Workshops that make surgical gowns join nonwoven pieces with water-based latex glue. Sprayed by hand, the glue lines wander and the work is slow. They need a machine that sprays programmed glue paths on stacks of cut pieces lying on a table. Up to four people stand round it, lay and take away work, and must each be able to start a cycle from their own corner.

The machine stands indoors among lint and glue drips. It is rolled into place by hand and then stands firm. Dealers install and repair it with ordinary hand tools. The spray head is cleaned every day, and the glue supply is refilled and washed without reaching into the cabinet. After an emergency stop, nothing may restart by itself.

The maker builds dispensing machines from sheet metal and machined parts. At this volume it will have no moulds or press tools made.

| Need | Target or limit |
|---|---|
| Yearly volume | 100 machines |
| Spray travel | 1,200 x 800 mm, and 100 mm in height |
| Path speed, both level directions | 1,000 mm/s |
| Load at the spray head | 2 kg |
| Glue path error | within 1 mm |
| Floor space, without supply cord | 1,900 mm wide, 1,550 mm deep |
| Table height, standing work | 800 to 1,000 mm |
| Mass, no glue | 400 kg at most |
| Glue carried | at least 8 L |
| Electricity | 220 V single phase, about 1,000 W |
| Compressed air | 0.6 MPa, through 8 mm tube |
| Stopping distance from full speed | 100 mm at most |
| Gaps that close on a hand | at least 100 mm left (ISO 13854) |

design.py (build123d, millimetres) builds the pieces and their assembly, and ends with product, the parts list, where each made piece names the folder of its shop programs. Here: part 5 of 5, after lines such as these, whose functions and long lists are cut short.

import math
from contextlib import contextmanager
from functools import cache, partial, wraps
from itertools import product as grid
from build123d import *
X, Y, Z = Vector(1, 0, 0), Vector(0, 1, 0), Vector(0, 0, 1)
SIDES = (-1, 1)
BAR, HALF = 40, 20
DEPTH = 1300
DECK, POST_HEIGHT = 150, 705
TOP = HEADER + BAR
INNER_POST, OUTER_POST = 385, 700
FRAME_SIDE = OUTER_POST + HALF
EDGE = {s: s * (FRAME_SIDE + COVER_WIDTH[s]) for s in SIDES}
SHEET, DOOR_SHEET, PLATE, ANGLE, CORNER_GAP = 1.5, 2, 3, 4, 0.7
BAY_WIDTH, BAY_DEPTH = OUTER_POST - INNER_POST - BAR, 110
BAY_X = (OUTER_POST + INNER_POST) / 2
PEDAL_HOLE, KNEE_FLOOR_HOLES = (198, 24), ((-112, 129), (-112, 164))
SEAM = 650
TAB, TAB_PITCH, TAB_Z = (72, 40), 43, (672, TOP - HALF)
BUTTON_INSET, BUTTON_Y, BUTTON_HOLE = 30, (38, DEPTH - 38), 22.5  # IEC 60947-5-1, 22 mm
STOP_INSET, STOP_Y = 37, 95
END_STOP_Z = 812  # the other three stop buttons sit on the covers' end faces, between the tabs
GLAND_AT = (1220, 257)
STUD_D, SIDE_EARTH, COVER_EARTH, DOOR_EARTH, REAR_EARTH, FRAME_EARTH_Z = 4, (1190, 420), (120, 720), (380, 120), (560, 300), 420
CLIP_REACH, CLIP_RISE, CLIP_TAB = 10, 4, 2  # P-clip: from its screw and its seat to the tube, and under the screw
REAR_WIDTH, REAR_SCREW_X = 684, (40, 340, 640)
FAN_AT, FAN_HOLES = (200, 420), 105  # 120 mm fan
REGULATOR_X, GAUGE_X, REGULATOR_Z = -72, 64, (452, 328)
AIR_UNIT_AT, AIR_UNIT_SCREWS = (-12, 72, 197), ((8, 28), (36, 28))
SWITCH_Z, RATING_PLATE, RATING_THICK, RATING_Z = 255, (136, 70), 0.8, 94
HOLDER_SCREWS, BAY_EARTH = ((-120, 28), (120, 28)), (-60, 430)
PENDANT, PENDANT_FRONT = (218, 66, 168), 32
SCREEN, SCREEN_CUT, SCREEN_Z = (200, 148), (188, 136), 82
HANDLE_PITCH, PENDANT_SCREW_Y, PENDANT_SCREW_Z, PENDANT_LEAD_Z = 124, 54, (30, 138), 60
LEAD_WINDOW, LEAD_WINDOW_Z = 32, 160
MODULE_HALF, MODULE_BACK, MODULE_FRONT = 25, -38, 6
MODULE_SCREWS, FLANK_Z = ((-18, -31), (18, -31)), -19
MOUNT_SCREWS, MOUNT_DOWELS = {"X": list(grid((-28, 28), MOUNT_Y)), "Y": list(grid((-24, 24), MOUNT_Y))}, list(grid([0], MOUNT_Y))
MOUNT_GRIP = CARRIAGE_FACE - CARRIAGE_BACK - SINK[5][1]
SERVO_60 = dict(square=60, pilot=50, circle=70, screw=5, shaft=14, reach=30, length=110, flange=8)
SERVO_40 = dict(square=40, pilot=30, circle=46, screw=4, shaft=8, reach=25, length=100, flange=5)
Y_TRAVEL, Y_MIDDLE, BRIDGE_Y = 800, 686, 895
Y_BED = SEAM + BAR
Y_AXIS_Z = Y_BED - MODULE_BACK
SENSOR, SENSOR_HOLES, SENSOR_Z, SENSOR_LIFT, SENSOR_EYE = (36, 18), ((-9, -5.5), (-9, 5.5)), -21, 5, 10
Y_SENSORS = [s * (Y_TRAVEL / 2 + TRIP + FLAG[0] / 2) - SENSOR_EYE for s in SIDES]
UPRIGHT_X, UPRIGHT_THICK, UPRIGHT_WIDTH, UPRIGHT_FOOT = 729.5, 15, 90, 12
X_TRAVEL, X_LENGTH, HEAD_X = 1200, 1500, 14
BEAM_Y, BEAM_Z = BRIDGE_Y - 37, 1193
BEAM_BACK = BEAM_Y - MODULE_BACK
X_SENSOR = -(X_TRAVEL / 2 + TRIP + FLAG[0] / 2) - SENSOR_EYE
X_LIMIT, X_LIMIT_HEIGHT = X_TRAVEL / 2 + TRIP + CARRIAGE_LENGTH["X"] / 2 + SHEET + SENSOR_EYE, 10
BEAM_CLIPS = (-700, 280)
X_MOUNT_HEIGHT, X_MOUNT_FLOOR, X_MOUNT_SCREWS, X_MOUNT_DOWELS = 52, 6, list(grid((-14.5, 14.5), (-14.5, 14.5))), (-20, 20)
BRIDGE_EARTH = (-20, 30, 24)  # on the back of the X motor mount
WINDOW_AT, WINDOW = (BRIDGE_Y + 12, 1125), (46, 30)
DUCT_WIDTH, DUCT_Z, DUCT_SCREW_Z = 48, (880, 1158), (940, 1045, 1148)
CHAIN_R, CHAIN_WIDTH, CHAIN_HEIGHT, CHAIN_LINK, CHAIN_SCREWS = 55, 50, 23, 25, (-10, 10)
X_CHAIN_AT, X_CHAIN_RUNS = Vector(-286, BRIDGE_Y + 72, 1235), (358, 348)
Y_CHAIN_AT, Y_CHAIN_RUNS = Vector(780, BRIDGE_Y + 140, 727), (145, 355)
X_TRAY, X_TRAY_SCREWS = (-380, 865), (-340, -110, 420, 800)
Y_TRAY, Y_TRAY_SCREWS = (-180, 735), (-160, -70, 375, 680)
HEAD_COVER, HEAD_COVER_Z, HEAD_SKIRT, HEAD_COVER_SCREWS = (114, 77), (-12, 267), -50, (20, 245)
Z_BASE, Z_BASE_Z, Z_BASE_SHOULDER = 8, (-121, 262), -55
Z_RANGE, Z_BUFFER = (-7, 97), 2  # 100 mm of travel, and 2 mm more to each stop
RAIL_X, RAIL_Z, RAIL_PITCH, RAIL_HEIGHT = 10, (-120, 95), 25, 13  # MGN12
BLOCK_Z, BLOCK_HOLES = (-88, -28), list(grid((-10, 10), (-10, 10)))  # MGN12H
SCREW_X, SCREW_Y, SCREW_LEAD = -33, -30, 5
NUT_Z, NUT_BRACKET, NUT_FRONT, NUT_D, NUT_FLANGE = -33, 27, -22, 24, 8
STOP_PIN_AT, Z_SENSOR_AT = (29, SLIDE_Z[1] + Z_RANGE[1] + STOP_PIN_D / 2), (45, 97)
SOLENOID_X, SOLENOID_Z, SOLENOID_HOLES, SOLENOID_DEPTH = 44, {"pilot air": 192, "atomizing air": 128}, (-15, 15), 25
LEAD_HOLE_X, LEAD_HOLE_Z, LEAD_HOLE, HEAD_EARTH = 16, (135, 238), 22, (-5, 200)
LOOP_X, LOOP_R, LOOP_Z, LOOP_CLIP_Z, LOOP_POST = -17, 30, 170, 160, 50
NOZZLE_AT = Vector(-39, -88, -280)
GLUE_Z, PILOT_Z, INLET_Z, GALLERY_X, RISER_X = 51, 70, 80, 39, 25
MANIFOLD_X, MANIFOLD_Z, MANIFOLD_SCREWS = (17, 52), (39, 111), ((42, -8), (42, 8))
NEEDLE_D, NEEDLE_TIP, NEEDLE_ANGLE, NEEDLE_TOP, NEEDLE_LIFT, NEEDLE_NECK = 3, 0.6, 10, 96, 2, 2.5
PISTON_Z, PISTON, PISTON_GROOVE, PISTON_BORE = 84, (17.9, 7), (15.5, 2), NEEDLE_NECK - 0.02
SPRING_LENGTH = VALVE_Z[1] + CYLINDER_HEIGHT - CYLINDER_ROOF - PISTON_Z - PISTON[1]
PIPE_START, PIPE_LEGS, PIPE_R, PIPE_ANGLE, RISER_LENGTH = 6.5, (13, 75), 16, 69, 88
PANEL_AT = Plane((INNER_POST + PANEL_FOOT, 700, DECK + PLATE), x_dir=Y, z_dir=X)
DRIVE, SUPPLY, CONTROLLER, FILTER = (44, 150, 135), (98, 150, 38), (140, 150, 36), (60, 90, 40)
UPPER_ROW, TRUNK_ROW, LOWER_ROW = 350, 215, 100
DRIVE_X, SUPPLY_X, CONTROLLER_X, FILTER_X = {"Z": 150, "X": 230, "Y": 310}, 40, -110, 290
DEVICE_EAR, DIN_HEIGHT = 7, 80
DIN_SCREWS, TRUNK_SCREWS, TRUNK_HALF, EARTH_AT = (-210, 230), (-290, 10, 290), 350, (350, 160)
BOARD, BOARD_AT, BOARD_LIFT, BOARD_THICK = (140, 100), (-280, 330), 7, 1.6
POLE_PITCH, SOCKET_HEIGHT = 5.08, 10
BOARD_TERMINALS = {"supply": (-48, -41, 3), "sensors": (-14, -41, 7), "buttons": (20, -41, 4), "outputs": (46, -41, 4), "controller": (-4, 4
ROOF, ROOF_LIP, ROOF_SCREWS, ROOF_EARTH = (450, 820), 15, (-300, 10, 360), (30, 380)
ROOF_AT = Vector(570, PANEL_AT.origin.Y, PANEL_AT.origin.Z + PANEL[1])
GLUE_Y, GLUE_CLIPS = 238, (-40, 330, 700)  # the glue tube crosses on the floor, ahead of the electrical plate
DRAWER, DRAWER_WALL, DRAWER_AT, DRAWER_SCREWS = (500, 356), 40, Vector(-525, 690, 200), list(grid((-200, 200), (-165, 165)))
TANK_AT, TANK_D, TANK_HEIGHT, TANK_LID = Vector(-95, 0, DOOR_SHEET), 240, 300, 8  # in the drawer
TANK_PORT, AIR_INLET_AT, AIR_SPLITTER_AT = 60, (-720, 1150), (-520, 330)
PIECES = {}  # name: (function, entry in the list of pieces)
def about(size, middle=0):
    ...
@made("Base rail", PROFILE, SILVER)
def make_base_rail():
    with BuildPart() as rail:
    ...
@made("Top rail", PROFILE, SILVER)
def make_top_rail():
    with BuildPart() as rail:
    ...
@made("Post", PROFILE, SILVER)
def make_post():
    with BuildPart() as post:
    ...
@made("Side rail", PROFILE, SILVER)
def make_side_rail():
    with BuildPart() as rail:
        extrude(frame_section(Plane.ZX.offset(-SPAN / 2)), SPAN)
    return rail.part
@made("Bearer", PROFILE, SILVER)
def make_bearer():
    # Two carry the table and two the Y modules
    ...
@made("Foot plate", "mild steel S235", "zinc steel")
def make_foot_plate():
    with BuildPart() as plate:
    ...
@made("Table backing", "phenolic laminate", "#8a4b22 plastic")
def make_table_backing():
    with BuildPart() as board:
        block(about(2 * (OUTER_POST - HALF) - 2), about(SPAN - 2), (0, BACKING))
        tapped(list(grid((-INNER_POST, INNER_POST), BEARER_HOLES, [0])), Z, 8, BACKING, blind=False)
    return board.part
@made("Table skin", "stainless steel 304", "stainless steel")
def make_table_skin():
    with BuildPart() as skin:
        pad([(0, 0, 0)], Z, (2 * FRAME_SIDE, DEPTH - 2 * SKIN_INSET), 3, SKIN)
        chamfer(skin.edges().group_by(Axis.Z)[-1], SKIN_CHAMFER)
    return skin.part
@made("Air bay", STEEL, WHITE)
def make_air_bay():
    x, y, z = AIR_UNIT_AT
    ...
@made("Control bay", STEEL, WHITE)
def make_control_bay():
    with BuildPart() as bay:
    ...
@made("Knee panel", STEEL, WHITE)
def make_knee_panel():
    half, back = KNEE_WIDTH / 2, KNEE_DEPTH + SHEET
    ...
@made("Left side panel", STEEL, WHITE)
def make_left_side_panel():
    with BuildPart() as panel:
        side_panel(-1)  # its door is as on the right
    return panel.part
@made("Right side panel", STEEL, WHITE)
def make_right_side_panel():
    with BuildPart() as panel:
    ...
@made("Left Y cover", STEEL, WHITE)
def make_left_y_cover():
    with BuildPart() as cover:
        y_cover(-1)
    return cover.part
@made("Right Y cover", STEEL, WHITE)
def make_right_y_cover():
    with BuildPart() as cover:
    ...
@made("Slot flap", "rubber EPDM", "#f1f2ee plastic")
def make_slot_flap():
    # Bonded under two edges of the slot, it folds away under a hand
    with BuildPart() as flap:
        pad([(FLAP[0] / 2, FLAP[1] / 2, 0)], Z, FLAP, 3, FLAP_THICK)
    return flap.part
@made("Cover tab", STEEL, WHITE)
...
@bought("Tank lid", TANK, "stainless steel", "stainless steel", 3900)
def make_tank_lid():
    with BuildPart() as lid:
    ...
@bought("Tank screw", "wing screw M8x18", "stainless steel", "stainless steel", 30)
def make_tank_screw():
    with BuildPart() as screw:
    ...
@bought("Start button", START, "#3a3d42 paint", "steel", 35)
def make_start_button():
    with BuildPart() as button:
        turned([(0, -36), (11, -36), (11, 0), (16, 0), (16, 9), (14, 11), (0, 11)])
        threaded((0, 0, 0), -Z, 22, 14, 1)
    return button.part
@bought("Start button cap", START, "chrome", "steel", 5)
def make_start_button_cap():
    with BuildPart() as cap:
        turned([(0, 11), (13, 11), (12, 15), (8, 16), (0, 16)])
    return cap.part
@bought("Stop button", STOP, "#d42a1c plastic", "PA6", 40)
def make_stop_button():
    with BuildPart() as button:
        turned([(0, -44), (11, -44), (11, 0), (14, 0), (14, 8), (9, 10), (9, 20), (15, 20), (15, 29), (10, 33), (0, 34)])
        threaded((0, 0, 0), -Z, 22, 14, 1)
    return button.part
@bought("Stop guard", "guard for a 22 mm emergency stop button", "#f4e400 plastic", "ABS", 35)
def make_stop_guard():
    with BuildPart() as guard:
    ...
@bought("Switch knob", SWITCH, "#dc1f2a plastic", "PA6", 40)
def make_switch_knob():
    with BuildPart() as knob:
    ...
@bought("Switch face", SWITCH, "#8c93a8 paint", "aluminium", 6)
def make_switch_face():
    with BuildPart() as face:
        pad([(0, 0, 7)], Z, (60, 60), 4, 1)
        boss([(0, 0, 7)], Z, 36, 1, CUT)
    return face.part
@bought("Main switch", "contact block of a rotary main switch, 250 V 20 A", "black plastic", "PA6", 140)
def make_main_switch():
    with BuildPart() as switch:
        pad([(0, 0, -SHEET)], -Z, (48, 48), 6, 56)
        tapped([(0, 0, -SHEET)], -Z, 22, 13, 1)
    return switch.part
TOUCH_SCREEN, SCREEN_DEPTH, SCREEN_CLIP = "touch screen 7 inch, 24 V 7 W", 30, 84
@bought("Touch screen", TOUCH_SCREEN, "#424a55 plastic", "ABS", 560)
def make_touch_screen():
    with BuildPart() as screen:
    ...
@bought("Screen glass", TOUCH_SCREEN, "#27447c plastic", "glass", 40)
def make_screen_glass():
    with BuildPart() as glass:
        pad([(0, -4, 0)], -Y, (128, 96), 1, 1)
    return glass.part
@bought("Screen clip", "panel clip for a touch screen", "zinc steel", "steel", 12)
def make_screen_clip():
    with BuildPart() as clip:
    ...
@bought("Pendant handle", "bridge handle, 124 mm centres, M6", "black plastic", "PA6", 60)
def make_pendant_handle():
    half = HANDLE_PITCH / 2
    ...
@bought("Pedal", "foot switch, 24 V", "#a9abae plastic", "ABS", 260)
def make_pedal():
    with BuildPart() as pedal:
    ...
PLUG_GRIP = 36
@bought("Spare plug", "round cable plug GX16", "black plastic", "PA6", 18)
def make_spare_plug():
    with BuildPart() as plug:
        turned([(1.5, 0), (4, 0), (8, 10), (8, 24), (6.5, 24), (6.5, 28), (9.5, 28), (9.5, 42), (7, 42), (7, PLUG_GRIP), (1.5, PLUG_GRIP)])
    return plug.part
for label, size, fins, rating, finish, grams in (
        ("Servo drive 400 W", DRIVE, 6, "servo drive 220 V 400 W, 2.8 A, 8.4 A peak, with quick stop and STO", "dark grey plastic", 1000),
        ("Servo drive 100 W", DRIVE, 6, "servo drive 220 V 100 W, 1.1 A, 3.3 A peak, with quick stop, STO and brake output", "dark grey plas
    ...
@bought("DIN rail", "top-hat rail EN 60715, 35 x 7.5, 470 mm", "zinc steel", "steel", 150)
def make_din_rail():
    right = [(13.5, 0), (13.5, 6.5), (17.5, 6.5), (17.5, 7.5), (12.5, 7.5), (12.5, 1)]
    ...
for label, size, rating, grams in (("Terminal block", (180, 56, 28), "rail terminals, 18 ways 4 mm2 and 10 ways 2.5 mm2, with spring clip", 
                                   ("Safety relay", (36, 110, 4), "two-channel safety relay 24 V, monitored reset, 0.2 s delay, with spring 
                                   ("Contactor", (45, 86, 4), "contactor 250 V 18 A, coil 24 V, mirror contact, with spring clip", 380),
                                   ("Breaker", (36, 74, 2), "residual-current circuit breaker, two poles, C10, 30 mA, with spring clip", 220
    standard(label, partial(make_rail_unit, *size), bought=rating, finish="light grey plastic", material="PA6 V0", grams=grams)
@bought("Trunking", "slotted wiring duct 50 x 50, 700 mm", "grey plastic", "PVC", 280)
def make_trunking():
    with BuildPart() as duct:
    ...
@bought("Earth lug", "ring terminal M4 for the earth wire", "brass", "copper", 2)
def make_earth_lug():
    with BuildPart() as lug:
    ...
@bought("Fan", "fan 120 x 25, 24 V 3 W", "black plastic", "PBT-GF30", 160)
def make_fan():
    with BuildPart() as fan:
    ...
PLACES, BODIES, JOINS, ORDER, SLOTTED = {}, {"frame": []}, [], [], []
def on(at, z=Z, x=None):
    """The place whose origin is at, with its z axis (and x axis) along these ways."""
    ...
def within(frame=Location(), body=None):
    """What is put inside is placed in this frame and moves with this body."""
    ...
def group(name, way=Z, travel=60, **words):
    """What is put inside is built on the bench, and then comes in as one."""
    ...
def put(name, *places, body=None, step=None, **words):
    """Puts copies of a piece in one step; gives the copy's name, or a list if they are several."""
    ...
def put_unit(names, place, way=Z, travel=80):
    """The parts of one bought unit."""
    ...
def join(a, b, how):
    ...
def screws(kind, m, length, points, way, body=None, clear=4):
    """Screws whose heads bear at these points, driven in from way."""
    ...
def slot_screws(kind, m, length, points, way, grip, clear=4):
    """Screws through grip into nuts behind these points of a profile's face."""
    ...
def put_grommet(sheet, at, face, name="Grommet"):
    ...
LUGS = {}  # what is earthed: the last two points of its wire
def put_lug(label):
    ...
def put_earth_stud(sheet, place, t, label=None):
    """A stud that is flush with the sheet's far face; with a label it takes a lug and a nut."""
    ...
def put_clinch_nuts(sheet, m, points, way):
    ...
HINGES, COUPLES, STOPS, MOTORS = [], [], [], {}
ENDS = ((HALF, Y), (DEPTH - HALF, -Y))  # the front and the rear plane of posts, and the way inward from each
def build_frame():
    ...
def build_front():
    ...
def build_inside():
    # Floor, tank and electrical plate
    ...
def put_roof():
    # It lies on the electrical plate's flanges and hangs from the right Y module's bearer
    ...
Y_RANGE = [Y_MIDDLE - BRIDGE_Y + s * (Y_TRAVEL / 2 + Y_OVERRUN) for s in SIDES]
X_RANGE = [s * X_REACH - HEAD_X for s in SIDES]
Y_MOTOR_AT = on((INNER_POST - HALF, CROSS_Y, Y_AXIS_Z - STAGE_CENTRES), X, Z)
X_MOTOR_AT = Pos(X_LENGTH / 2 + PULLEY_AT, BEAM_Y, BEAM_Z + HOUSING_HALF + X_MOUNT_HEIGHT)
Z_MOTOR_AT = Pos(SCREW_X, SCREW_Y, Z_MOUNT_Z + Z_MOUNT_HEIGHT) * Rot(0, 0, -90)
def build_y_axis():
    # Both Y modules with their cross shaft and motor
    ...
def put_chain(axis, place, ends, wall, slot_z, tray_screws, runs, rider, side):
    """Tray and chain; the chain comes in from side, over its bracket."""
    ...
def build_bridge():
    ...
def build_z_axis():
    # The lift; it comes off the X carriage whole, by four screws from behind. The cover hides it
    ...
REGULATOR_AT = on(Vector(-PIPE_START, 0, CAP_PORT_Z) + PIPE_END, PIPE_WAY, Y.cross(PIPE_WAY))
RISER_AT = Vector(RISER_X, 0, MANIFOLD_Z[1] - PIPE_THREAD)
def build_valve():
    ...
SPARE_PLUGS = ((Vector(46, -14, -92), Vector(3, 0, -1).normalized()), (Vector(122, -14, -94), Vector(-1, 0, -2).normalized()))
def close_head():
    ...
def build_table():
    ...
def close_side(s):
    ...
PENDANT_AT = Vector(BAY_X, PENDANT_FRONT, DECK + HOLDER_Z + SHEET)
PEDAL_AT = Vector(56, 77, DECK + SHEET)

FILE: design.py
def close_cabinet():
    for s in SIDES:
        close_side(s)
    put("Cable gland", on((EDGE[1], *GLAND_AT), X), way=X)
    put(thin_nut(16, 1.5, 24), on((EDGE[1] - SHEET, *GLAND_AT), -X), way=-X, travel=20)
    for s in SIDES:
        with within(on((0, DEPTH + DOOR_SHEET / 2, DECK), Z, X * s)):
            with group(f"rear panel {s + 2}", Y * s):
                stud = on((REAR_EARTH[0], -s * DOOR_SHEET / 2, REAR_EARTH[1] - DECK), Y * -s, X)
                put_earth_stud(put("Rear panel"), stud, DOOR_SHEET, "rear panel" if s > 0 else None)
                if s > 0:
                    with within(on((FAN_AT[0], -DOOR_SHEET / 2, FAN_AT[1] - DECK), -Y, X)):
                        put("Fan")
                        screws(BUTTON, 4, 12, list(grid(*[about(FAN_HOLES)] * 2, [-DOOR_SHEET])), -Z)
            slot_screws(BUTTON, 5, 12, list(grid(REAR_SCREW_X, [-s * DOOR_SHEET / 2], (-HALF, POST_HEIGHT + HALF))), Y * s, DOOR_SHEET)
    with within(Pos(PENDANT_AT)), group("pendant", path=[Z * 82, -Y * 120]):
        case = put("Pendant case")
        put("Pendant handle", Pos(0, PENDANT[1] / 2, PENDANT[2]))
        screws(BUTTON, 6, 16, [(x, PENDANT[1] / 2, PENDANT[2] - SHEET) for x in about(HANDLE_PITCH)], -Z)
        put_unit(["Touch screen", "Screen glass"], Pos(0, 0, SCREEN_Z), -Y)
        put("Screen clip", *[Pos(s * SCREEN_CLIP, 0, SCREEN_Z) * Rot(0, 90 - 90 * s, 0) for s in SIDES], way=Y, travel=80)
        screws(BUTTON, 4, 12, [(s * SCREEN_CLIP, SCREEN_DEPTH + 3, SCREEN_Z) for s in SIDES], Y)
        with group("pendant back", Y):
            back = put("Pendant back")
            for s in SIDES:
                put_clinch_nuts(back, 3, [(s * (PENDANT[0] / 2 - 2 * SHEET), PENDANT_SCREW_Y, z) for z in PENDANT_SCREW_Z], X * -s)
            put_grommet(back, (0, PENDANT[1], PENDANT_LEAD_Z), Y, "Cord elbow")
        for s in SIDES:
            screws(BUTTON, 3, 6, [(s * PENDANT[0] / 2, PENDANT_SCREW_Y, z) for z in PENDANT_SCREW_Z], X * s)
    join(case, "Pendant holder-1", "rests")
    join(put("Pedal", Pos(PEDAL_AT), way=-Y, travel=200), "Knee panel-1", "rests")


build_frame()
build_front()
build_inside()
build_y_axis()
with within(body="bridge"):
    build_bridge()
put_chain("Y", on(Y_CHAIN_AT, Z, -Y), Y_TRAY, Y_CHAIN_AT.X - FRAME_SIDE, Y_BED - HALF - Y_CHAIN_AT.Z, Y_TRAY_SCREWS, Y_CHAIN_RUNS, "bridge", Y)
put_roof()
with within(Pos(UPRIGHT_X, BRIDGE_Y, 0), "bridge"):
    put("Upright duct", Pos(0, 0, DUCT_Z[0]), way=X)
    screws(BUTTON, 4, 8, [(0, -UPRIGHT_WIDTH / 2 - SHEET, z) for z in DUCT_SCREW_Z], -Y)
    screws(BUTTON, 4, 8, [(0, UPRIGHT_WIDTH / 2 + SHEET, z) for z in DUCT_SCREW_Z[:-1]], Y)
    with within(on((0, UPRIGHT_WIDTH / 2 + SHEET, DUCT_SCREW_Z[-1]), Y, Z)):  # masked from the paint
        put_lug("duct")
        screws(BUTTON, 4, 10, [(0, 0, 1)], Z)
build_table()
with within(Pos(HEAD_AT), "carriage"):
    with group("Z unit", -Y, 200):
        build_z_axis()
    screws(CAP, 5, 35, [(x, MOUNT_GRIP, z) for x, z in MOUNT_SCREWS["X"]], Y)
    with within(Pos(NOZZLE_AT), "slide"):
        build_valve()
    close_head()
with within(body="bridge"):
    put_chain("X", Pos(X_CHAIN_AT), X_TRAY, X_CHAIN_AT.Y - BEAM_BACK, BEAM_Z - X_CHAIN_AT.Z, X_TRAY_SCREWS, X_CHAIN_RUNS, "carriage", Y)
close_cabinet()


# ---------------------------------------------------------------- cables and tubes

CABLES = []
LEAD, SIGNAL, AIR_TUBE, GLUE_TUBE, EARTH = "black rubber", "grey rubber", "#2b5be0 plastic", "#ecebe2 plastic", "#7cb518 plastic"


def cable(d, finish, *way):
    """A cable along corner points, each corner rounded. A name says which body carries the points after it,
    and a number gives the next corner's radius (else it is 3.3 diameters)."""
    body, radius, corners = "frame", None, []
    for item in way:
        if isinstance(item, str):
            body = item
        elif isinstance(item, (int, float)):
            radius = item
        else:
            corners.append((body, Vector(item), radius or 3.3 * d))
            radius = None
    legs = [b[1] - a[1] for a, b in zip(corners, corners[1:])]
    cuts = [0, *(c[2] * math.tan(math.radians(a.get_angle(b)) / 2) for c, a, b in zip(corners[1:], legs, legs[1:])), 0]
    fits = [min(1, leg.length / max(a + b, 1e-6)) for leg, a, b in zip(legs, cuts, cuts[1:])]
    through = [[corners[0][0], corners[0][1], legs[0].normalized()]]
    for k, (body, corner, _) in enumerate(corners[1:], 1):
        for leg, sign in zip(legs[k - 1:k + 1], SIDES):
            at = corner + leg.normalized() * sign * cuts[k] * min(fits[k - 1:k + 1])
            if (at - through[-1][1]).length > 1.5:
                through.append([body, at, leg.normalized()])
    CABLES.append({"d": d, "finish": finish, "through": [[b, [round(v, 1) for v in at], [round(v, 3) for v in to]] for b, at, to in through]})


def plate_point(x, y, z):
    return PANEL_AT.from_local_coords((x, y, z))


def on_part(place, *points):
    return [(place * Pos(p)).position for p in points]


def head(*points):
    return [HEAD_AT + Vector(p) if isinstance(p, tuple) else p for p in points]


# Each line keeps its own lane in both chains: across, and toward the middle of the bend
LANES = {"pilot air": (0, 4), "atomizing air": (7.5, -4), "Z power": (-15, -4), "Z encoder": (-15, 4), "head signals": (-7.5, 4),
         "X switch": (-7.5, -4), "glue": (0, -4), "earth": (7.5, 2), "X power": (15, -4), "X encoder": (15, 4), "head earth": (7.5, 6)}
ROOF_FRONT = ROOF_AT.Y - ROOF[1] / 2
HEAD_RISE = X_CHAIN_AT.X + X_CHAIN_RUNS[0] - 4  # the lines leave the X chain through the open top of its end


def chain_foot(line, z):
    """Where a line starts to rise to the Y chain's tray, ahead of the drip roof."""
    lines = list(LANES)
    return Vector(Y_CHAIN_AT.X + LANES[line][0], GLUE_Y + 7 * (lines.index("glue") - lines.index(line)), z)


def to_duct(line, z):
    """Up to the Y chain, round it and into the right upright's duct."""
    (a, b), (x, y, middle) = LANES[line], Y_CHAIN_AT
    r, rise, duct = CHAIN_R - b, y - Y_CHAIN_RUNS[0] - 23 - b, UPRIGHT_X + 24 - b
    return [chain_foot(line, z), chain_foot(line, middle - r), (x + a, y - Y_CHAIN_RUNS[1], middle - r), "bridge",
            r, (x + a, y + r, middle - r), r, (x + a, y + r, middle + r), (x + a, rise, middle + r), (x + a, rise, 822),
            (duct, rise + 14 + a / 2, 868), (duct, rise + 14 + a / 2, 910), (duct, WINDOW_AT[0] + a, 1000)]


def to_tray(line, z):
    """On through the upright's window, into the tray behind the beam."""
    (a, b), (y, level) = LANES[line], WINDOW_AT
    return [*to_duct(line, z), (UPRIGHT_X + 24 - b, y + a, level - b), (UPRIGHT_X - 16, y + a, level - b),
            (UPRIGHT_X - 72, X_CHAIN_AT.Y + a, X_CHAIN_AT.Z - CHAIN_R + b)]


def to_head(line, z):
    """On round the X chain, and up behind the head."""
    (a, b), (x, y, middle) = LANES[line], X_CHAIN_AT
    r, rise = CHAIN_R - b, HEAD_RISE + b
    return [*to_tray(line, z), (x + X_CHAIN_RUNS[1], y + a, middle - r), "carriage",
            r, (x - r, y + a, middle - r), r, (x - r, y + a, middle + r), (rise, y + a, middle + r)]


def behind_head(line, z):
    a, b = LANES[line]
    return Vector(HEAD_RISE + b, X_CHAIN_AT.Y + a, BEAM_Z + z)


def from_drive(axis, row, goal):
    """Out of a socket on a drive's face, and along the door to goal's y."""
    socket = plate_point(DRIVE_X[axis], UPPER_ROW + row, DRIVE[2])
    turn = socket + X * (40 + DRIVE_X[axis] / 8)
    return [socket, turn, (turn.X, goal.Y, turn.Z)]

def lay_motor_cables():
    for k, (kind, d, row) in enumerate((("power", 6, -40), ("encoder", 5, 30))):
        level = PANEL_AT.origin.Z + UPPER_ROW + row
        plug = on_part(Y_MOTOR_AT, *[(0, y, servo_plugs(SERVO_60)[k]) for y in (100 - 10 * k, 40)])
        cable(d, LEAD, *from_drive("Y", row, plug[0]), *plug)
        line, (a, b) = f"X {kind}", LANES[f"X {kind}"]
        x, z = 20 * k, servo_plugs(SERVO_60)[k]
        plug = on_part(X_MOTOR_AT, (x, 44, -48), (x, 33, -20), (x, 33, z - 9 * (1 - k)), *[(9, 33, z)] * k)
        cable(d, LEAD, *from_drive("X", row, chain_foot(line, level)), *to_duct(line, level),
              (UPRIGHT_X + 24 - b, WINDOW_AT[0] + a, DUCT_Z[1]), (plug[0].X, plug[0].Y, BEAM_Z + 20), *plug)
        line = f"Z {kind}"
        plug = on_part(Pos(HEAD_AT) * Z_MOTOR_AT, *[(0, y, servo_plugs(SERVO_40)[k]) for y in (LEAD_HOLE_X - SCREW_X, 30)])
        cable(d, LEAD, *from_drive("Z", row, chain_foot(line, level)), *to_head(line, level), behind_head(line, 146),
              *arch(6 * k - 3), *head((LEAD_HOLE_X, 26, LEAD_HOLE_Z[1] + 6 * k - 3), (LEAD_HOLE_X, -6, LEAD_HOLE_Z[1] + 6 * k - 3)), *plug)
    for z in (-12, 42):  # two ties hold the X motor's cables to it
        loop = on_part(X_MOTOR_AT, *[(x, y, z) for x, y in ((0, 38), (-33, 33), (-33, -33), (33, -33), (33, 38), (2, 38))])
        cable(3.5, "white plastic", "bridge", *[item for corner in loop for item in (4, corner)])
    cable(13, LEAD, "carriage", *arch(0), *head((-20, 26, LEAD_HOLE_Z[1])))  # conduit over the Z motor's cables


def arch(out):
    """The loop on the head's left."""
    return head((-30, 40, 112 - out), 58 + out, (-108 - out, 26, 112 - out), 58 + out, (-108 - out, 26, LEAD_HOLE_Z[1] + out))


def upper(x):
    """A terminal under a unit of the upper row."""
    return [(x, UPPER_ROW - DRIVE[1] / 2, None), (x, None, None)]


def lower(x, height=DIN_HEIGHT):
    """A terminal on top of a unit of the lower row."""
    return [(x, LOWER_ROW + height / 2, None), (x, None, None)]


def board_pin(name, pin=0):
    x, y, poles = BOARD_TERMINALS[name]
    return BOARD_AT[0] + x + POLE_PITCH * (pin - (poles - 1) / 2), BOARD_AT[1] + y, BOARD_LIFT + BOARD_THICK + SOCKET_HEIGHT


def board(name, pin=0):
    x, y, z = board_pin(name, pin)
    return [(x, y, z), (x, y, 70), (x, None, 70), (x, None, None)]


FRONT_END, REAR_END = [(-TRUNK_HALF - 60, None, None)], [(TRUNK_HALF + 60, None, None)]


def trunk(start, end):
    """From one terminal or end of the trunking to another, in the next free lane."""
    lane = len(CABLES)
    y, z = TRUNK_ROW + 6 * (lane % 6 - 2.5), 13 + 6 * (lane // 6 % 4)
    return [plate_point(p[0], p[1] or y, p[2] or z) for p in start + end[::-1]]


def lay_cabinet_wires():
    gland_y, gland_z = GLAND_AT
    switch = Vector(BAY_X, BAY_DEPTH + SHEET + 56, DECK + SWITCH_Z)
    # 220 V: cord, main switch, breaker, filter, then the 24 V supply and, through the contactor, the drives
    cable(8, LEAD, (EDGE[1] + 20, DEPTH + 120, 4), (EDGE[1] + 45, gland_y + 40, 4), (EDGE[1] + 55, gland_y, gland_z),
          (EDGE[1] - 60, gland_y, gland_z),
          (480, gland_y - 40, 360), *trunk(REAR_END, lower(-20)))
    cable(7, LEAD, *trunk(lower(-40), FRONT_END), switch + (-12, 60, 0), switch - X * 12)
    cable(7, LEAD, switch + X * 12, switch + (12, 70, 0), *trunk(FRONT_END, lower(180)))
    cable(6, LEAD, *trunk(lower(200), lower(280, FILTER[1])))
    cable(6, LEAD, *trunk(lower(300, FILTER[1]), lower(120)))
    cable(6, LEAD, *trunk(lower(300, FILTER[1]), upper(80)))
    for x in DRIVE_X.values():
        cable(6, LEAD, *trunk(lower(100), upper(x + 10)))
    cable(3, EARTH, *trunk(lower(-60), [(EARTH_AT[0], EARTH_AT[1] + 14, 4), (EARTH_AT[0] + 8, EARTH_AT[1] + 14, None),
                                        (EARTH_AT[0] + 8, None, None)]))
    lug = Vector(BAY_X + BAY_EARTH[0], BAY_DEPTH + SHEET + 4, DECK + BAY_EARTH[1] - 14)
    cable(3, EARTH, *trunk(lower(-80), FRONT_END), lug + Y * 60, lug)
    for label in ("frame", "side panel", "rear panel", "roof"):
        before, lug = LUGS[label]
        cable(3, EARTH, *trunk(lower(-80), REAR_END), (500, 1150, before.Z), before, lug)
    before, lug = LUGS["door"]  # its loop lets the door stand on the floor beside the opening
    cable(3, EARTH, *trunk(lower(-80), REAR_END), (740, 1105, 420), 40, (760, 700, 300), 40, (760, 700, 200), (760, before.Y, 200), before, lug)
    for k, label in enumerate(("cover", "Y tray")):
        before, lug = LUGS[label]
        cable(3, EARTH, *trunk(lower(-80), FRONT_END), (738, ROOF_FRONT - 20 + 6 * k, 400), (738, ROOF_FRONT - 20 + 6 * k, before.Z), before, lug)
    # 24 V: terminals, then controller, safety relay, board and fan
    cable(4, SIGNAL, *trunk(upper(20), lower(-100)))
    for terminal, goal in ((-120, upper(-160)), (-140, lower(20)), (-160, board("supply"))):
        cable(4, SIGNAL, *trunk(lower(terminal), goal))
    fan = Vector(FAN_AT[0] + 60, DEPTH - 12, FAN_AT[1])
    cable(4, SIGNAL, *trunk(upper(40), REAR_END), (320, 1180, fan.Z), (320, fan.Y, fan.Z), fan)
    # Stop circuit: any stop button opens the safety relay, which stops the drives, tells the controller, and drops the contactor and the board's outputs
    stop = Vector(EDGE[1] - STOP_INSET, STOP_Y, TOP - 42)
    cable(5, SIGNAL, stop, stop - Z * 25, (stop.X, 60, 790), (stop.X, 60, 380), (stop.X - 60, 250, 370), *trunk(FRONT_END, lower(-130)))
    cable(4, SIGNAL, *trunk(lower(40), lower(100)))
    cable(4, SIGNAL, *trunk(lower(40), board("supply", 2)))
    cable(4, SIGNAL, *trunk(lower(40), board("buttons", 2)))
    for x in DRIVE_X.values():  # quick stop and both STO channels
        cable(4, SIGNAL, *trunk(lower(40), upper(x - 10)))
    # Reset loop: the contactor's mirror contact, and the second contact of the front right start button
    reset = Vector(EDGE[1] - BUTTON_INSET + 6, BUTTON_Y[0], TOP - 36)
    cable(4, SIGNAL, *trunk(lower(120), lower(20)))
    cable(4, SIGNAL, reset, (reset.X, reset.Y, 360), (reset.X - 70, 250, 350), *trunk(FRONT_END, lower(20)))
    # Signals: controller to drives, board and pendant; start buttons, pedal and Y switches to the board
    for k, x in enumerate(DRIVE_X.values()):
        cable(5, SIGNAL, *trunk(upper(-100 + 20 * k), upper(x - 10)))
    x, y, z = board_pin("controller", 4)
    cable(6, SIGNAL, *[plate_point(*p) for p in ((x, y, z), (x, y, 70), (CONTROLLER_X - 40, y, 70), (CONTROLLER_X - 40, y, CONTROLLER[2]))])
    screen = PENDANT_AT + (0, SCREEN_DEPTH, PENDANT_LEAD_Z)
    elbow, window = PENDANT_AT + (0, PENDANT[1] + 5, PENDANT_LEAD_Z), PENDANT_AT + (0, PENDANT[1] + 5, LEAD_WINDOW_Z)
    # A loop behind the bay pays out 0.8 m when the pendant is taken in hand
    cable(6, LEAD, screen, 3, elbow, window - Z * 8, window + (0, 40, 32), window + (0, 75, 0), (BAY_X + 60, 178, 560), 28, (BAY_X + 60, 178, 190),
          28, (BAY_X + 116, 178, 190), (BAY_X + 116, 178, 620), (BAY_X + 116, 235, 620), (BAY_X, 235, 480), *trunk(FRONT_END, upper(-140)))
    for s, y in grid(SIDES, BUTTON_Y):
        x, front, low = EDGE[s] - s * BUTTON_INSET, y < DEPTH / 2, DECK + 30
        across = 265 if front else 1135
        cable(4, SIGNAL, (x, y, TOP - 36), (x, y, low), (x - s * 20, across, low), (430 + 8 * s, across, low), (430 + 8 * s, across, 340),
              *trunk(FRONT_END if front else REAR_END, board("buttons", 0)))
    hole = Vector(INNER_POST, PEDAL_HOLE[0], DECK + PEDAL_HOLE[1])
    cable(4, SIGNAL, PEDAL_AT + (20, 100, 20), PEDAL_AT + (20, 125, 22), 60, (165, 210, 205), 30, (240, 150, 154), 20, (318, 206, 190),
          (316, 208, 275), (292, 200, 215), (320, hole.Y, hole.Z), hole, hole + Y * 50, (400, 255, 340), *trunk(FRONT_END, board("buttons", 1)))
    for k, u in enumerate(Y_SENSORS):
        switch = Vector(OUTER_POST - MODULE_HALF - SENSOR_LIFT - 9, Y_MIDDLE + u - SENSOR[0] / 2, Y_AXIS_Z + SENSOR_Z)
        pin, low, ahead = plate_point(*board_pin("sensors", 2 + k)), switch.Z - 40, ROOF_FRONT - 20 + 6 * k
        cable(3.5, LEAD, switch, switch - Y * 14, switch - (0, 14, 40), (switch.X, ahead, low), (switch.X, ahead, pin.Z),
              (switch.X, pin.Y, pin.Z), pin)
    # The Z drive works its brake through the board; the brake's pair leaves the Z power cable at the drive's socket
    for terminal, row in ((("controller", 10), 55), (("outputs", 2), -40)):
        pin, socket = plate_point(*board_pin(*terminal)), plate_point(DRIVE_X["Z"] - 8, UPPER_ROW + row, DRIVE[2])
        cable(4, SIGNAL, pin, (socket.X + 30, pin.Y, pin.Z), socket + X * 30, socket)


def from_board(name, pin, line):
    start = plate_point(*board_pin(name, pin))
    return [start, start + X * (160 + pin * 8), (start.X + 160 + pin * 8, chain_foot(line, 0).Y, start.Z)], start.Z


def lay_bridge_signals():
    lead, level = from_board("sensors", 4, "X switch")
    switch, wall = Vector(X_SENSOR - SENSOR[0] / 2, BEAM_Y - SENSOR_Z, BEAM_Z + MODULE_HALF + SENSOR_LIFT + 7), BEAM_BACK + 8
    left, middle = (Vector(x, BEAM_Y - FLANK_Z + CLIP_REACH, BEAM_Z + MODULE_HALF + CLIP_RISE) for x in BEAM_CLIPS)
    down = Vector(0, wall - middle.Y, BEAM_Z + 12 - middle.Z)
    cable(3.5, LEAD, *lead, *to_tray("X switch", level), (600, wall, BEAM_Z - 6), middle + down + X * 90, middle + (45, down.Y, 0), middle + X * 16,
          middle - X * 16, middle + (-45, down.Y, 0), middle + down - X * 90, left + down + X * 90, left + (30, down.Y, 0),
          left + (-18, down.Y + 6, 0), left - X * 18, left + X * 10, switch - X * 8, switch)
    limit = Vector(X_LIMIT + SENSOR[0] / 2, switch.Y, left.Z + 1)  # the flat switch's cores join the same cable
    cable(3.5, LEAD, "bridge", limit, limit + X * 14, (limit.X + 14, wall, limit.Z), (670, wall, limit.Z),
          (630, wall, BEAM_Z - 6), (600, wall, BEAM_Z - 6))
    cable(3, EARTH, "bridge", *LUGS["duct"][::-1], (765, 975, BEAM_Z + 30), *LUGS["bridge"])
    cable(3, EARTH, "bridge", *LUGS["X tray"][::-1], (670, 925, BEAM_Z + 28), *LUGS["bridge"])
    start = plate_point(EARTH_AT[0], EARTH_AT[1] + 10, 4)
    lug, (a, b) = on_part(X_MOTOR_AT, Vector(BRIDGE_EARTH) + (0, 4, -X_MOUNT_HEIGHT - 12))[0], LANES["earth"]
    cable(3, EARTH, start, start + X * 200, (start.X + 200, chain_foot("earth", 0).Y, start.Z), *to_duct("earth", start.Z),
          (UPRIGHT_X + 24 - b, WINDOW_AT[0] + a, DUCT_Z[1]), lug + Y * 16, lug)
    lead, lug = trunk(lower(-60), FRONT_END), HEAD_AT + (HEAD_EARTH[0], 4, HEAD_EARTH[1] - 12)
    turn = lead[-1] + X * 230
    cable(3, EARTH, *lead, turn, (turn.X, chain_foot("head earth", 0).Y, turn.Z), *to_head("head earth", turn.Z),
          behind_head("head earth", lug.Z - BEAM_Z), lug + Y * 70, lug)
    lead, level = from_board("outputs", 0, "head signals")
    pin = plate_point(*board_pin("sensors", 6))
    cable(3, LEAD, pin, pin + X * 30, lead[0] + X * 30, lead[0] + X * 60)  # the Z switch's cores join the head's cable
    coil, lower_coil = (HEAD_AT + (SOLENOID_X, 46, z - 50 * s) for z, s in zip(SOLENOID_Z.values(), SIDES))
    cable(3, LEAD, "carriage", coil - Z * 8, coil + (-8, 16, -8), lower_coil + (-8, 16, 0), lower_coil)
    cable(5, LEAD, *lead, *to_head("head signals", level), behind_head("head signals", coil.Z - BEAM_Z), coil)

    def into_cover(k):
        """Cores that branch off at the solenoid's plug and pass through the Z base."""
        u, v = LEAD_HOLE_X + 6, LEAD_HOLE_Z[0] + 4 - 4 * k
        return ["carriage", coil - (6, 0, 4 * k), *head((u, 70 - 4 * k, 230 - 4 * k), (u, 34 - 4 * k, v), (u, -40 if k else -17, v))]
    (x, z), (first, second) = Z_SENSOR_AT, [[HEAD_AT + at + way * u for u in (-9, PLUG_GRIP)] for at, way in SPARE_PLUGS]
    cable(3, LEAD, *into_cover(0), *head((x, -17, z + 42), (x, -17, z + SENSOR[0] / 2)))  # Z home switch
    cable(3, LEAD, *into_cover(1), *head((x, -40, z), (x, -40, -28), (41, -14, -62)), *first)
    cable(3, LEAD, *into_cover(2), *head((x + 5, -40, z), (x + 5, -40, -28), 20, (50, -14, -72), 14, (104, -14, -74)), *second)


def lay_tubes():
    unit, floor = Vector(-BAY_X, 0, DECK) + Vector(AIR_UNIT_AT), DECK + PLATE
    splitter, tank = Vector(*AIR_SPLITTER_AT, floor), DRAWER_AT + TANK_AT
    x, y = AIR_INLET_AT
    cable(8, AIR_TUBE, (x, y, DECK), (x, y, SEAM - 20), (x, 130, SEAM - 20), (x, 130, unit.Z), (x, unit.Y, unit.Z), unit - X * 86)  # over the door
    cable(8, AIR_TUBE, unit + X * 84, (8 - INNER_POST, unit.Y, unit.Z), (8 - INNER_POST, splitter.Y, unit.Z),
          (8 - INNER_POST, splitter.Y, floor + 11), splitter + (38, 0, 11))
    ports = [Vector(REGULATOR_X - BAY_X, BAY_DEPTH + SHEET + 20, DECK + z) for z in REGULATOR_Z]
    for k, port in enumerate(ports):
        feed, gauge = splitter + (28 * SIDES[k], 0, 36), Vector(GAUGE_X - BAY_X, BAY_DEPTH + 40, port.Z)
        cable(6, AIR_TUBE, feed, (feed.X, feed.Y, port.Z), port + (-55, 90, 0), port - X * 55, port - X * 20)
        cable(4, AIR_TUBE, port + Y * 20, port + Y * 50, gauge + Y * 31.5, gauge)
    # Both of the tank's tubes lie in loops that follow the drawer out
    cock = tank + (-TANK_PORT, 0, TANK_TOP + 36)
    cable(6, AIR_TUBE, ports[0] + X * 20, ports[0] + X * 55, ports[0] + (55, 120, -20), 80, cock + (480, -290, 34), 80, cock + (480, -50, 34),
          cock + Z * 34, cock)
    # Pilot air comes straight from the splitter at the full 0.6 MPa, atomizing air from the lower panel regulator; each has its own solenoid
    level, valve = SEAM - 50, HEAD_AT + NOZZLE_AT
    feeds = {"pilot air": [splitter + Z * 36, splitter + Z * 200], "atomizing air": [ports[1] + X * 20, ports[1] + X * 70, ports[1] + (70, 130, 40)]}
    for line, z in SOLENOID_Z.items():
        port = HEAD_AT + (SOLENOID_X, SOLENOID_DEPTH, z + 20)
        cable(6, LEAD, *feeds[line], (-430, chain_foot(line, level).Y, level), *to_head(line, level), behind_head(line, z + 20), port + Y * 25, port)
    riser, side = valve + RISER_AT + Z * (RISER_LENGTH + 14), SOLENOID_X + 9
    upper_z, lower_z = SOLENOID_Z.values()
    cable(6, LEAD, "carriage", *head((side, 12, upper_z + 24), 28, (86, 12, upper_z + 16), 200, (86, -10, 110)),
          "slide", *head((70, -50, -10), (64, -94, -34), 30, (16, -90, 4), 24, (-14, -88, -22)), riser)
    inlet = on_part(Pos(valve) * REGULATOR_AT, (0, 0, HEAD_INLET + 66), (0, 0, HEAD_INLET))
    cable(6, LEAD, "carriage", *head((side, 12, lower_z), (84, 8, lower_z), 100, (82, -14, 76)),
          "slide", *head((69, -44, -13), (62, -88, -36), 30, (16, -84, 3), 24, (-12, -81, -22)), riser + (0, 10, -8), 60, riser + (-63, 0, 4), 34, *inlet)
    # Glue: dip tube and strainer, across the floor, up ahead of the drip roof, both chains, the arch inside the cover, and round to the manifold
    outlet, fitting, low = tank + TANK_OUTLET, valve + (MANIFOLD_X[1] + 13, 0, INLET_Z), floor + CLIP_RISE
    hole, fixed, moving = LEAD_HOLE_Z[0] - 4, -Z_BASE - LOOP_POST - CLIP_RISE, SCREW_Y + NUT_FRONT - CLIP_RISE
    left, right = about(2 * LOOP_R, LOOP_X)
    sleeve = head((left, -62, -36), (-6, -64, -66))
    cable(6, GLUE_TUBE, outlet, 120, (-100, outlet.Y, outlet.Z), 80, (-100, outlet.Y, low), 40, (-100, GLUE_Y, low), *to_head("glue", low),
          behind_head("glue", hole + 30), *head((right, 40, hole), 24, (right, fixed, hole), LOOP_R, (right, fixed, LOOP_Z + LOOP_R),
                                                LOOP_R, (left, fixed, LOOP_Z + LOOP_R)),
          "slide", *head((left, moving, 0), (left, moving, NUT_Z + 7)), *sleeve, 70, fitting + (44, 20, 70), 22, fitting + X * 44, fitting)
    cable(10, LEAD, chain_foot("glue", low + 20), chain_foot("glue", SEAM - 5))  # conduit where it rises beside the electrics
    cable(16, LEAD, "slide", *sleeve)  # conduit where it leaves the cover


def lay_stop_wires():
    # The other three stop buttons; ten rail terminals join all four in series, on both channels, and lead on to the safety relay
    for s, (y, inward), terminal in ((-1, ENDS[0], -110), (-1, ENDS[1], -150), (1, ENDS[1], -170)):
        x, behind, low, column = s * (OUTER_POST + TAB_PITCH), y + inward.Y * 42, DECK + 38, 430 + 16 * s
        across, end = (265, FRONT_END) if y == HALF else (1135, REAR_END)
        cable(5, SIGNAL, (x, y + inward.Y * 22, END_STOP_Z), (x, behind, END_STOP_Z), (x, behind, low), (EDGE[s] - s * 50, across, low),
              (column, across, low), (column, across, 340), *trunk(end, lower(terminal)))
    cable(5, SIGNAL, *trunk(lower(-130), lower(20)))


lay_motor_cables()
lay_cabinet_wires()
lay_bridge_signals()
lay_tubes()
lay_stop_wires()

# ---------------------------------------------------------------- the machine

def copies(name):
    return [place * Part(PIECES[name][0]().wrapped) for place in PLACES[name]]


def listed(name):
    """A piece's entry, with the threads that its model has."""
    build, entry = PIECES[name]
    threads = [{"male": cut["kind"] == "shank", "d": cut["thread"], "pitch": cut["pitch"], "from": cut["at"],
                "to": cut["at"] + cut["way"] * cut["length"]}
               for cut in build().cuts if "thread" in cut]
    return {**entry, "threads": threads} if threads and not entry.get("bought", "").startswith("ISO") else entry


if __name__ == "__main__":
    assembly = Compound(children=[
        *copies("Base rail"),  # Base rail
        *copies("Top rail"),  # Top rail
        *copies("Post"),  # Post
        *copies("Side rail"),  # Side rail
        *copies("Bearer"),  # Bearer
        *copies("Foot plate"),  # Foot plate
        *copies("Table backing"),  # Table backing
        *copies("Table skin"),  # Table skin
        *copies("Air bay"),  # Air bay
        *copies("Control bay"),  # Control bay
        *copies("Knee panel"),  # Knee panel
        *copies("Left side panel"),  # Left side panel
        *copies("Right side panel"),  # Right side panel
        *copies("Left Y cover"),  # Left Y cover
        *copies("Right Y cover"),  # Right Y cover
        *copies("Slot flap"),  # Slot flap
        *copies("Cover tab"),  # Cover tab
        *copies("Panel cleat"),  # Panel cleat
        *copies("Door"),  # Door
        *copies("Door hook"),  # Door hook
        *copies("Rear panel"),  # Rear panel
        *copies("Floor"),  # Floor
        *copies("Floor infill"),  # Floor infill
        *copies("Drawer base"),  # Drawer base
        *copies("Tank drawer"),  # Tank drawer
        *copies("Drip roof"),  # Drip roof
        *copies("Electrical plate"),  # Electrical plate
        *copies("Interface board"),  # Interface board
        *copies("Pendant holder"),  # Pendant holder
        *copies("Pendant case"),  # Pendant case
        *copies("Pendant back"),  # Pendant back
        *copies("Rating plate"),  # Rating plate
        *copies("X profile"),  # X profile
        *copies("Y profile"),  # Y profile
        *copies("X rod"),  # X rod
        *copies("Y rod"),  # Y rod
        *copies("Drive housing"),  # Drive housing
        *copies("Idler housing"),  # Idler housing
        *copies("Idler fork"),  # Idler fork
        *copies("Idler spacer"),  # Idler spacer
        *copies("Drive shaft"),  # Drive shaft
        *copies("Carriage"),  # Carriage
        *copies("Y carriage"),  # Y carriage
        *copies("Clamp cover"),  # Clamp cover
        *copies("Limit flag"),  # Limit flag
        *copies("Switch spacer"),  # Switch spacer
        *copies("Switch flag"),  # Switch flag
        *copies("X motor mount"),  # X motor mount
        *copies("Cross shaft"),  # Cross shaft
        *copies("Shaft plate"),  # Shaft plate
        *copies("Y motor plate"),  # Y motor plate
        *copies("Stage guard"),  # Stage guard
        *copies("Absorber block"),  # Absorber block
        *copies("Upright foot"),  # Upright foot
        *copies("Left upright"),  # Left upright
        *copies("Right upright"),  # Right upright
        *copies("Upright duct"),  # Upright duct
        *copies("Tray stay"),  # Tray stay
        *copies("X chain tray"),  # X chain tray
        *copies("Y chain tray"),  # Y chain tray
        *copies("Y chain bracket"),  # Y chain bracket
        *copies("X chain bracket"),  # X chain bracket
        *copies("Z base"),  # Z base
        *copies("Z motor mount"),  # Z motor mount
        *copies("Z lower block"),  # Z lower block
        *copies("Nut bracket"),  # Nut bracket
        *copies("Z slide"),  # Z slide
        *copies("Z flag"),  # Z flag
        *copies("Head cover"),  # Head cover
        *copies("Valve bracket"),  # Valve bracket
        *copies("Manifold"),  # Manifold
        *copies("Valve body"),  # Valve body
        *copies("Valve cylinder"),  # Valve cylinder
        *copies("Nozzle"),  # Nozzle
        *copies("Air cap"),  # Air cap
        *copies("Union ring"),  # Union ring
        *copies("Needle"),  # Needle
        *copies("Lantern ring"),  # Lantern ring
        *copies("Packing gland"),  # Packing gland
        *copies("Piston"),  # Piston
        *copies("Needle spring"),  # Needle spring
        *copies("Stroke screw"),  # Stroke screw
        *copies("Air pipe"),  # Air pipe
        *copies("Pilot riser"),  # Pilot riser
        *copies("Earth stud"),  # Earth stud
        *copies("Shaft clip"),  # Shaft clip
        *copies("Set screw"),  # Set screw
        *copies("Shaft key"),  # Shaft key
        *copies("Motor key"),  # Motor key
        *copies("Striker"),  # Striker
        *copies("Clip post"),  # Clip post
        *copies("Z buffer"),  # Z buffer
        *copies("Slot nut M4"),  # Slot nut M4
        *copies("Roller jack"),  # Roller jack
        *copies("Fork lock screw"),  # Fork lock screw
        *copies("Gallery plug"),  # Gallery plug
        *copies("Roller washer"),  # Roller washer
        *copies("Guard spacer"),  # Guard spacer
        *copies("Roof spacer"),  # Roof spacer
        *copies("Absorber nut"),  # Absorber nut
        *copies("Idler shim"),  # Idler shim
        *copies("Bearing lock nut"),  # Bearing lock nut
        *copies("Button nut"),  # Button nut
        *copies("Gauge nut"),  # Gauge nut
        *copies("Gusset"),  # Gusset
        *copies("End cap"),  # End cap
        *copies("Castor fork"),  # Castor fork
        *copies("Castor wheel"),  # Castor wheel
        *copies("Foot stem"),  # Foot stem
        *copies("Foot pad"),  # Foot pad
        *copies("Door latch"),  # Door latch
        *copies("Latch bracket"),  # Latch bracket
        *copies("Latch tongue"),  # Latch tongue
        *copies("Runner channel"),  # Runner channel
        *copies("Runner bar"),  # Runner bar
        *copies("Tube clip"),  # Tube clip
        *copies("Grommet"),  # Grommet
        *copies("Wide grommet"),  # Wide grommet
        *copies("Cord elbow"),  # Cord elbow
        *copies("Air inlet"),  # Air inlet
        *copies("Cable gland"),  # Cable gland
        *copies("Servo stator"),  # Servo stator
        *copies("Servo rotor"),  # Servo rotor
        *copies("Z servo stator"),  # Z servo stator
        *copies("Z servo rotor"),  # Z servo rotor
        *copies("Shaft pulley"),  # Shaft pulley
        *copies("Idler"),  # Idler
        *copies("Drive pulley"),  # Drive pulley
        *copies("Motor pulley"),  # Motor pulley
        *copies("X belt"),  # X belt
        *copies("Y belt"),  # Y belt
        *copies("Stage belt"),  # Stage belt
        *copies("Belt clamp"),  # Belt clamp
        *copies("Track roller"),  # Track roller
        *copies("Buffer"),  # Buffer
        *copies("Shock absorber"),  # Shock absorber
        *copies("X coupling"),  # X coupling
        *copies("Y coupling"),  # Y coupling
        *copies("Z coupling"),  # Z coupling
        *copies("Ball screw"),  # Ball screw
        *copies("Ball nut"),  # Ball nut
        *copies("Z rail"),  # Z rail
        *copies("Z rail block"),  # Z rail block
        *copies("Proximity switch"),  # Proximity switch
        *copies("Flat switch"),  # Flat switch
        *copies("X chain"),  # X chain
        *copies("X chain anchor"),  # X chain anchor
        *copies("Y chain"),  # Y chain
        *copies("Y chain anchor"),  # Y chain anchor
        *copies("Panel regulator"),  # Panel regulator
        *copies("Regulator nut"),  # Regulator nut
        *copies("Gauge case"),  # Gauge case
        *copies("Gauge dial"),  # Gauge dial
        *copies("Gauge hand"),  # Gauge hand
        *copies("Air unit body"),  # Air unit body
        *copies("Air unit knob"),  # Air unit knob
        *copies("Air unit dial"),  # Air unit dial
        *copies("Air unit bowl"),  # Air unit bowl
        *copies("Air unit drain"),  # Air unit drain
        *copies("Air unit slide"),  # Air unit slide
        *copies("Head regulator"),  # Head regulator
        *copies("Head regulator knob"),  # Head regulator knob
        *copies("Head gauge"),  # Head gauge
        *copies("Glue fitting"),  # Glue fitting
        *copies("Cleaning plug"),  # Cleaning plug
        *copies("Pilot fitting"),  # Pilot fitting
        *copies("Solenoid valve"),  # Solenoid valve
        *copies("Solenoid coil"),  # Solenoid coil
        *copies("Air splitter"),  # Air splitter
        *copies("Tank vessel"),  # Tank vessel
        *copies("Tank lid"),  # Tank lid
        *copies("Tank screw"),  # Tank screw
        *copies("Start button"),  # Start button
        *copies("Start button cap"),  # Start button cap
        *copies("Stop button"),  # Stop button
        *copies("Stop guard"),  # Stop guard
        *copies("Switch knob"),  # Switch knob
        *copies("Switch face"),  # Switch face
        *copies("Main switch"),  # Main switch
        *copies("Touch screen"),  # Touch screen
        *copies("Screen glass"),  # Screen glass
        *copies("Screen clip"),  # Screen clip
        *copies("Pendant handle"),  # Pendant handle
        *copies("Pedal"),  # Pedal
        *copies("Spare plug"),  # Spare plug
        *copies("Servo drive 400 W"),  # Servo drive 400 W
        *copies("Servo drive 100 W"),  # Servo drive 100 W
        *copies("Power supply"),  # Power supply
        *copies("Motion controller"),  # Motion controller
        *copies("Mains filter"),  # Mains filter
        *copies("DIN rail"),  # DIN rail
        *copies("Terminal block"),  # Terminal block
        *copies("Safety relay"),  # Safety relay
        *copies("Contactor"),  # Contactor
        *copies("Breaker"),  # Breaker
        *copies("Trunking"),  # Trunking
        *copies("Earth lug"),  # Earth lug
        *copies("Fan"),  # Fan
        *copies("Cap screw M8x45"),  # Cap screw M8x45
        *copies("Slot nut M8"),  # Slot nut M8
        *copies("Cap screw M8x16"),  # Cap screw M8x16
        *copies("Flat screw M8x20"),  # Flat screw M8x20
        *copies("Cap screw M8x40"),  # Cap screw M8x40
        *copies("Slot strip 1614"),  # Slot strip 1614
        *copies("Slot strip 1368"),  # Slot strip 1368
        *copies("Slot strip 1220"),  # Slot strip 1220
        *copies("Slot strip 705"),  # Slot strip 705
        *copies("Slot strip 501"),  # Slot strip 501
        *copies("Slot strip 161"),  # Slot strip 161
        *copies("Slot nut M5"),  # Slot nut M5
        *copies("Button screw M5x12"),  # Button screw M5x12
        *copies("Button screw M5x8"),  # Button screw M5x8
        *copies("Button screw M4x8"),  # Button screw M4x8
        *copies("Nut M4"),  # Nut M4
        *copies("Clinch nut M5"),  # Clinch nut M5
        *copies("Clinch nut M6"),  # Clinch nut M6
        *copies("Clinch nut M4"),  # Clinch nut M4
        *copies("Slot nut M6"),  # Slot nut M6
        *copies("Button screw M6x12"),  # Button screw M6x12
        *copies("Thin nut M16"),  # Thin nut M16
        *copies("Cap screw M4x30"),  # Cap screw M4x30
        *copies("Button screw M4x6"),  # Button screw M4x6
        *copies("Tank seal"),  # Tank seal
        *copies("Cap screw M6x12"),  # Cap screw M6x12
        *copies("Standoff"),  # Standoff
        *copies("Button screw M3x6"),  # Button screw M3x6
        *copies("Earth washer"),  # Earth washer
        *copies("Button screw M4x12"),  # Button screw M4x12
        *copies("Cap screw M5x16"),  # Cap screw M5x16
        *copies("Bearing 6902 outer"),  # Bearing 6902 outer
        *copies("Bearing 6902 inner"),  # Bearing 6902 inner
        *copies("Cap screw M8x20"),  # Cap screw M8x20
        *copies("Dowel 5x16"),  # Dowel 5x16
        *copies("Nut M6"),  # Nut M6
        *copies("Button screw M6x25"),  # Button screw M6x25
        *copies("Button screw M6x30"),  # Button screw M6x30
        *copies("Bearing F6900 outer"),  # Bearing F6900 outer
        *copies("Bearing F6900 inner"),  # Bearing F6900 inner
        *copies("Bearing 688 outer"),  # Bearing 688 outer
        *copies("Bearing 688 inner"),  # Bearing 688 inner
        *copies("Dowel 8x40"),  # Dowel 8x40
        *copies("Cap screw M5x20"),  # Cap screw M5x20
        *copies("Cap screw M6x70"),  # Cap screw M6x70
        *copies("Flat screw M3x8"),  # Flat screw M3x8
        *copies("Cap screw M4x14"),  # Cap screw M4x14
        *copies("Cap screw M8x50"),  # Cap screw M8x50
        *copies("Cap screw M4x12"),  # Cap screw M4x12
        *copies("Cap screw M3x25"),  # Cap screw M3x25
        *copies("Cap screw M5x60"),  # Cap screw M5x60
        *copies("Cap screw M6x20"),  # Cap screw M6x20
        *copies("Cap screw M5x35"),  # Cap screw M5x35
        *copies("Cap screw M3x12"),  # Cap screw M3x12
        *copies("Button screw M4x16"),  # Button screw M4x16
        *copies("Dowel 4x10"),  # Dowel 4x10
        *copies("Button screw M4x10"),  # Button screw M4x10
        *copies("Cap screw M5x45"),  # Cap screw M5x45
        *copies("Cap screw M8x55"),  # Cap screw M8x55
        *copies("Cap screw M3x10"),  # Cap screw M3x10
        *copies("Dowel 10x28"),  # Dowel 10x28
        *copies("Cap screw M3x8"),  # Cap screw M3x8
        *copies("Bearing F608 outer"),  # Bearing F608 outer
        *copies("Bearing F608 inner"),  # Bearing F608 inner
        *copies("Cap screw M4x16"),  # Cap screw M4x16
        *copies("Cap screw M4x40"),  # Cap screw M4x40
        *copies("Cap screw M5x30"),  # Cap screw M5x30
        *copies("Cap screw M3x20"),  # Cap screw M3x20
        *copies("Button screw M5x10"),  # Button screw M5x10
        *copies("Cap screw M3x30"),  # Cap screw M3x30
        *copies("Port seal"),  # Port seal
        *copies("Dowel 3x8"),  # Dowel 3x8
        *copies("Nozzle seal"),  # Nozzle seal
        *copies("Cap seal"),  # Cap seal
        *copies("Needle seal"),  # Needle seal
        *copies("Piston seal"),  # Piston seal
        *copies("Cylinder seal"),  # Cylinder seal
        *copies("Cap screw M3x40"),  # Cap screw M3x40
        *copies("Thin nut M6"),  # Thin nut M6
        *copies("Cap screw M5x25"),  # Cap screw M5x25
        *copies("Thin nut M8"),  # Thin nut M8
        *copies("Button screw M5x16"),  # Button screw M5x16
        *copies("Button screw M3x8"),  # Button screw M3x8
        *copies("Button screw M6x16"),  # Button screw M6x16
        *copies("Clinch nut M3"),  # Clinch nut M3
    ])

    tip = HEAD_AT + NOZZLE_AT
    spring_seat = tip + Z * (PISTON_Z + PISTON[1])
    product = {
        "name": "Gantry glue spraying machine",
        "yearly": 100,
        "pieces": {name: listed(name) for name in PLACES},
        "bodies": BODIES,
        "joins": JOINS,

        # X, Y and Z run from stop to stop; the controller keeps to 1200 x 800 x 100 mm in the middle of that
        "joints": [
            {"name": "Y", "type": "slide", "on": "frame", "moves": "bridge", "at": [OUTER_POST, BRIDGE_Y, Y_AXIS_Z], "axis": Y, "range": Y_RANGE},
            {"name": "X", "type": "slide", "on": "bridge", "moves": "carriage", "at": [HEAD_X, BEAM_Y, BEAM_Z], "axis": X, "range": X_RANGE},
            {"name": "Z", "type": "slide", "on": "carriage", "moves": "slide", "at": HEAD_AT + (RAIL_X, -Z_BASE - 5, sum(BLOCK_Z) / 2),
             "axis": Z, "range": Z_RANGE},
            {"name": "needle", "type": "slide", "on": "slide", "moves": "needle", "at": spring_seat, "axis": Z, "range": [0, NEEDLE_LIFT]},
            *HINGES],
        "stops": STOPS + [{"joint": "needle", "at": 0, "between": ["Needle-1", "Nozzle-1"]},
                          {"joint": "needle", "at": NEEDLE_LIFT, "between": ["Needle-1", "Stroke screw-1"]}],
        "couples": COUPLES,
        "springs": [{"copy": "Needle spring-1", "from": ["needle", spring_seat], "to": ["slide", spring_seat + Z * SPRING_LENGTH]}],
        # Y: 1.27 N m x 3 on a pulley of 11.9 mm radius; X: 1.27 N m on the same; Z: 0.32 N m on a 5 mm lead; peaks are threefold.
        # Needle: at least 0.45 MPa of unregulated pilot air on the 18 mm piston, 0.6 MPa at most, against 62 N of spring.
        "drives": [{"joint": "Y", "by": MOTORS["Y"], "rated": 300, "peak": 900, "speed": 1000},
                   {"joint": "X", "by": MOTORS["X"], "rated": 100, "peak": 300, "speed": 1000},
                   {"joint": "Z", "by": MOTORS["Z"], "rated": 360, "peak": 1080, "speed": 200, "brake": True},
                   {"joint": "needle", "by": ["Valve cylinder-1", "Piston-1"], "rated": 110, "peak": 148, "speed": 100}],
        "tools": [{"on": "Nozzle-1", "at": tip, "payload_kg": 2}],
        # 220 V 50 Hz, 10 A: cord, terminals, main switch, C10 breaker with 30 mA trip, filter. From there to the 24 V supply, and through the
        #   contactor to the X and Y drives (2.8 A, 8.4 A peak) and the Z drive (1.1 A, 3.3 A peak).
        # Earth wires: plate, frame, control bay, drip roof, the right side panel, door, Y cover and rear panel, both chain trays, duct, bridge, head.
        # Each motor has a power cable (4 x 0.75 mm2) and a shielded encoder cable from its drive; the Z power cable also has the brake's pair.
        # 24 V, 6.5 A from the supply: controller 0.3 A, pendant 0.3 A, safety relay 0.1 A, fan 0.13 A, board and five switches 0.1 A.
        # Switched 24 V from the safety relay: contactor coil, and the board's outputs behind a 1 A fuse: the pilot and the atomizing solenoid
        #   (0.17 A each, head signal cable; the controller times the air to lead and lag the glue) and the Z brake (0.3 A, worked by the Z drive).
        # Any of the four stop buttons, in series on both channels, opens the safety relay: the drives brake at once, the glue valve
        #   shuts and the Z brake falls; 0.2 s later STO and the contactor take the drives' power.
        # Unlatching it starts nothing: the relay closes only on a press of the front right start button, and only if the contactor has opened;
        #   the controller takes no start until its alarm is cleared on the pendant.
        # Board inputs: X home and limit, Y home and limit, Z home (head signal cable), the four start buttons in parallel, the pedal, the relay.
        "cables": CABLES,
        "order": ORDER,
        "show": [{"move": {"Z": 90}, "seconds": 0.6}, {"move": {"X": -400, "Y": -480}, "seconds": 0.9}, {"move": {"Z": 15}, "seconds": 0.5},
                 {"move": {"needle": NEEDLE_LIFT}, "seconds": 0.1}, {"move": {"X": 450}, "seconds": 1.1}, {"move": {"Y": 60}, "seconds": 0.8},
                 {"move": {"X": -400}, "seconds": 1.1}, {"move": {"Y": -480}, "seconds": 0.8}, {"move": {"needle": 0}, "seconds": 0.1},
                 {"move": {"Z": 90}, "seconds": 0.5}, {"move": {"X": 0, "Y": 150}, "seconds": 0.9}],
        "spec": {"grams": 350000, "size": [None, None, BEAM_Z + HEAD_COVER_Z[1]], "volts": 220, "watts": 1000,
                 "flows": [{"of": "water", "bar": 3, "in": tip + (MANIFOLD_X[1] + 10, 0, INLET_Z), "out": tip + (0.5, 0, 0.1),
                            "open": {"needle": NEEDLE_LIFT}, "shut": {"needle": 0}, "bore": 1}]},  # water-based latex
    }
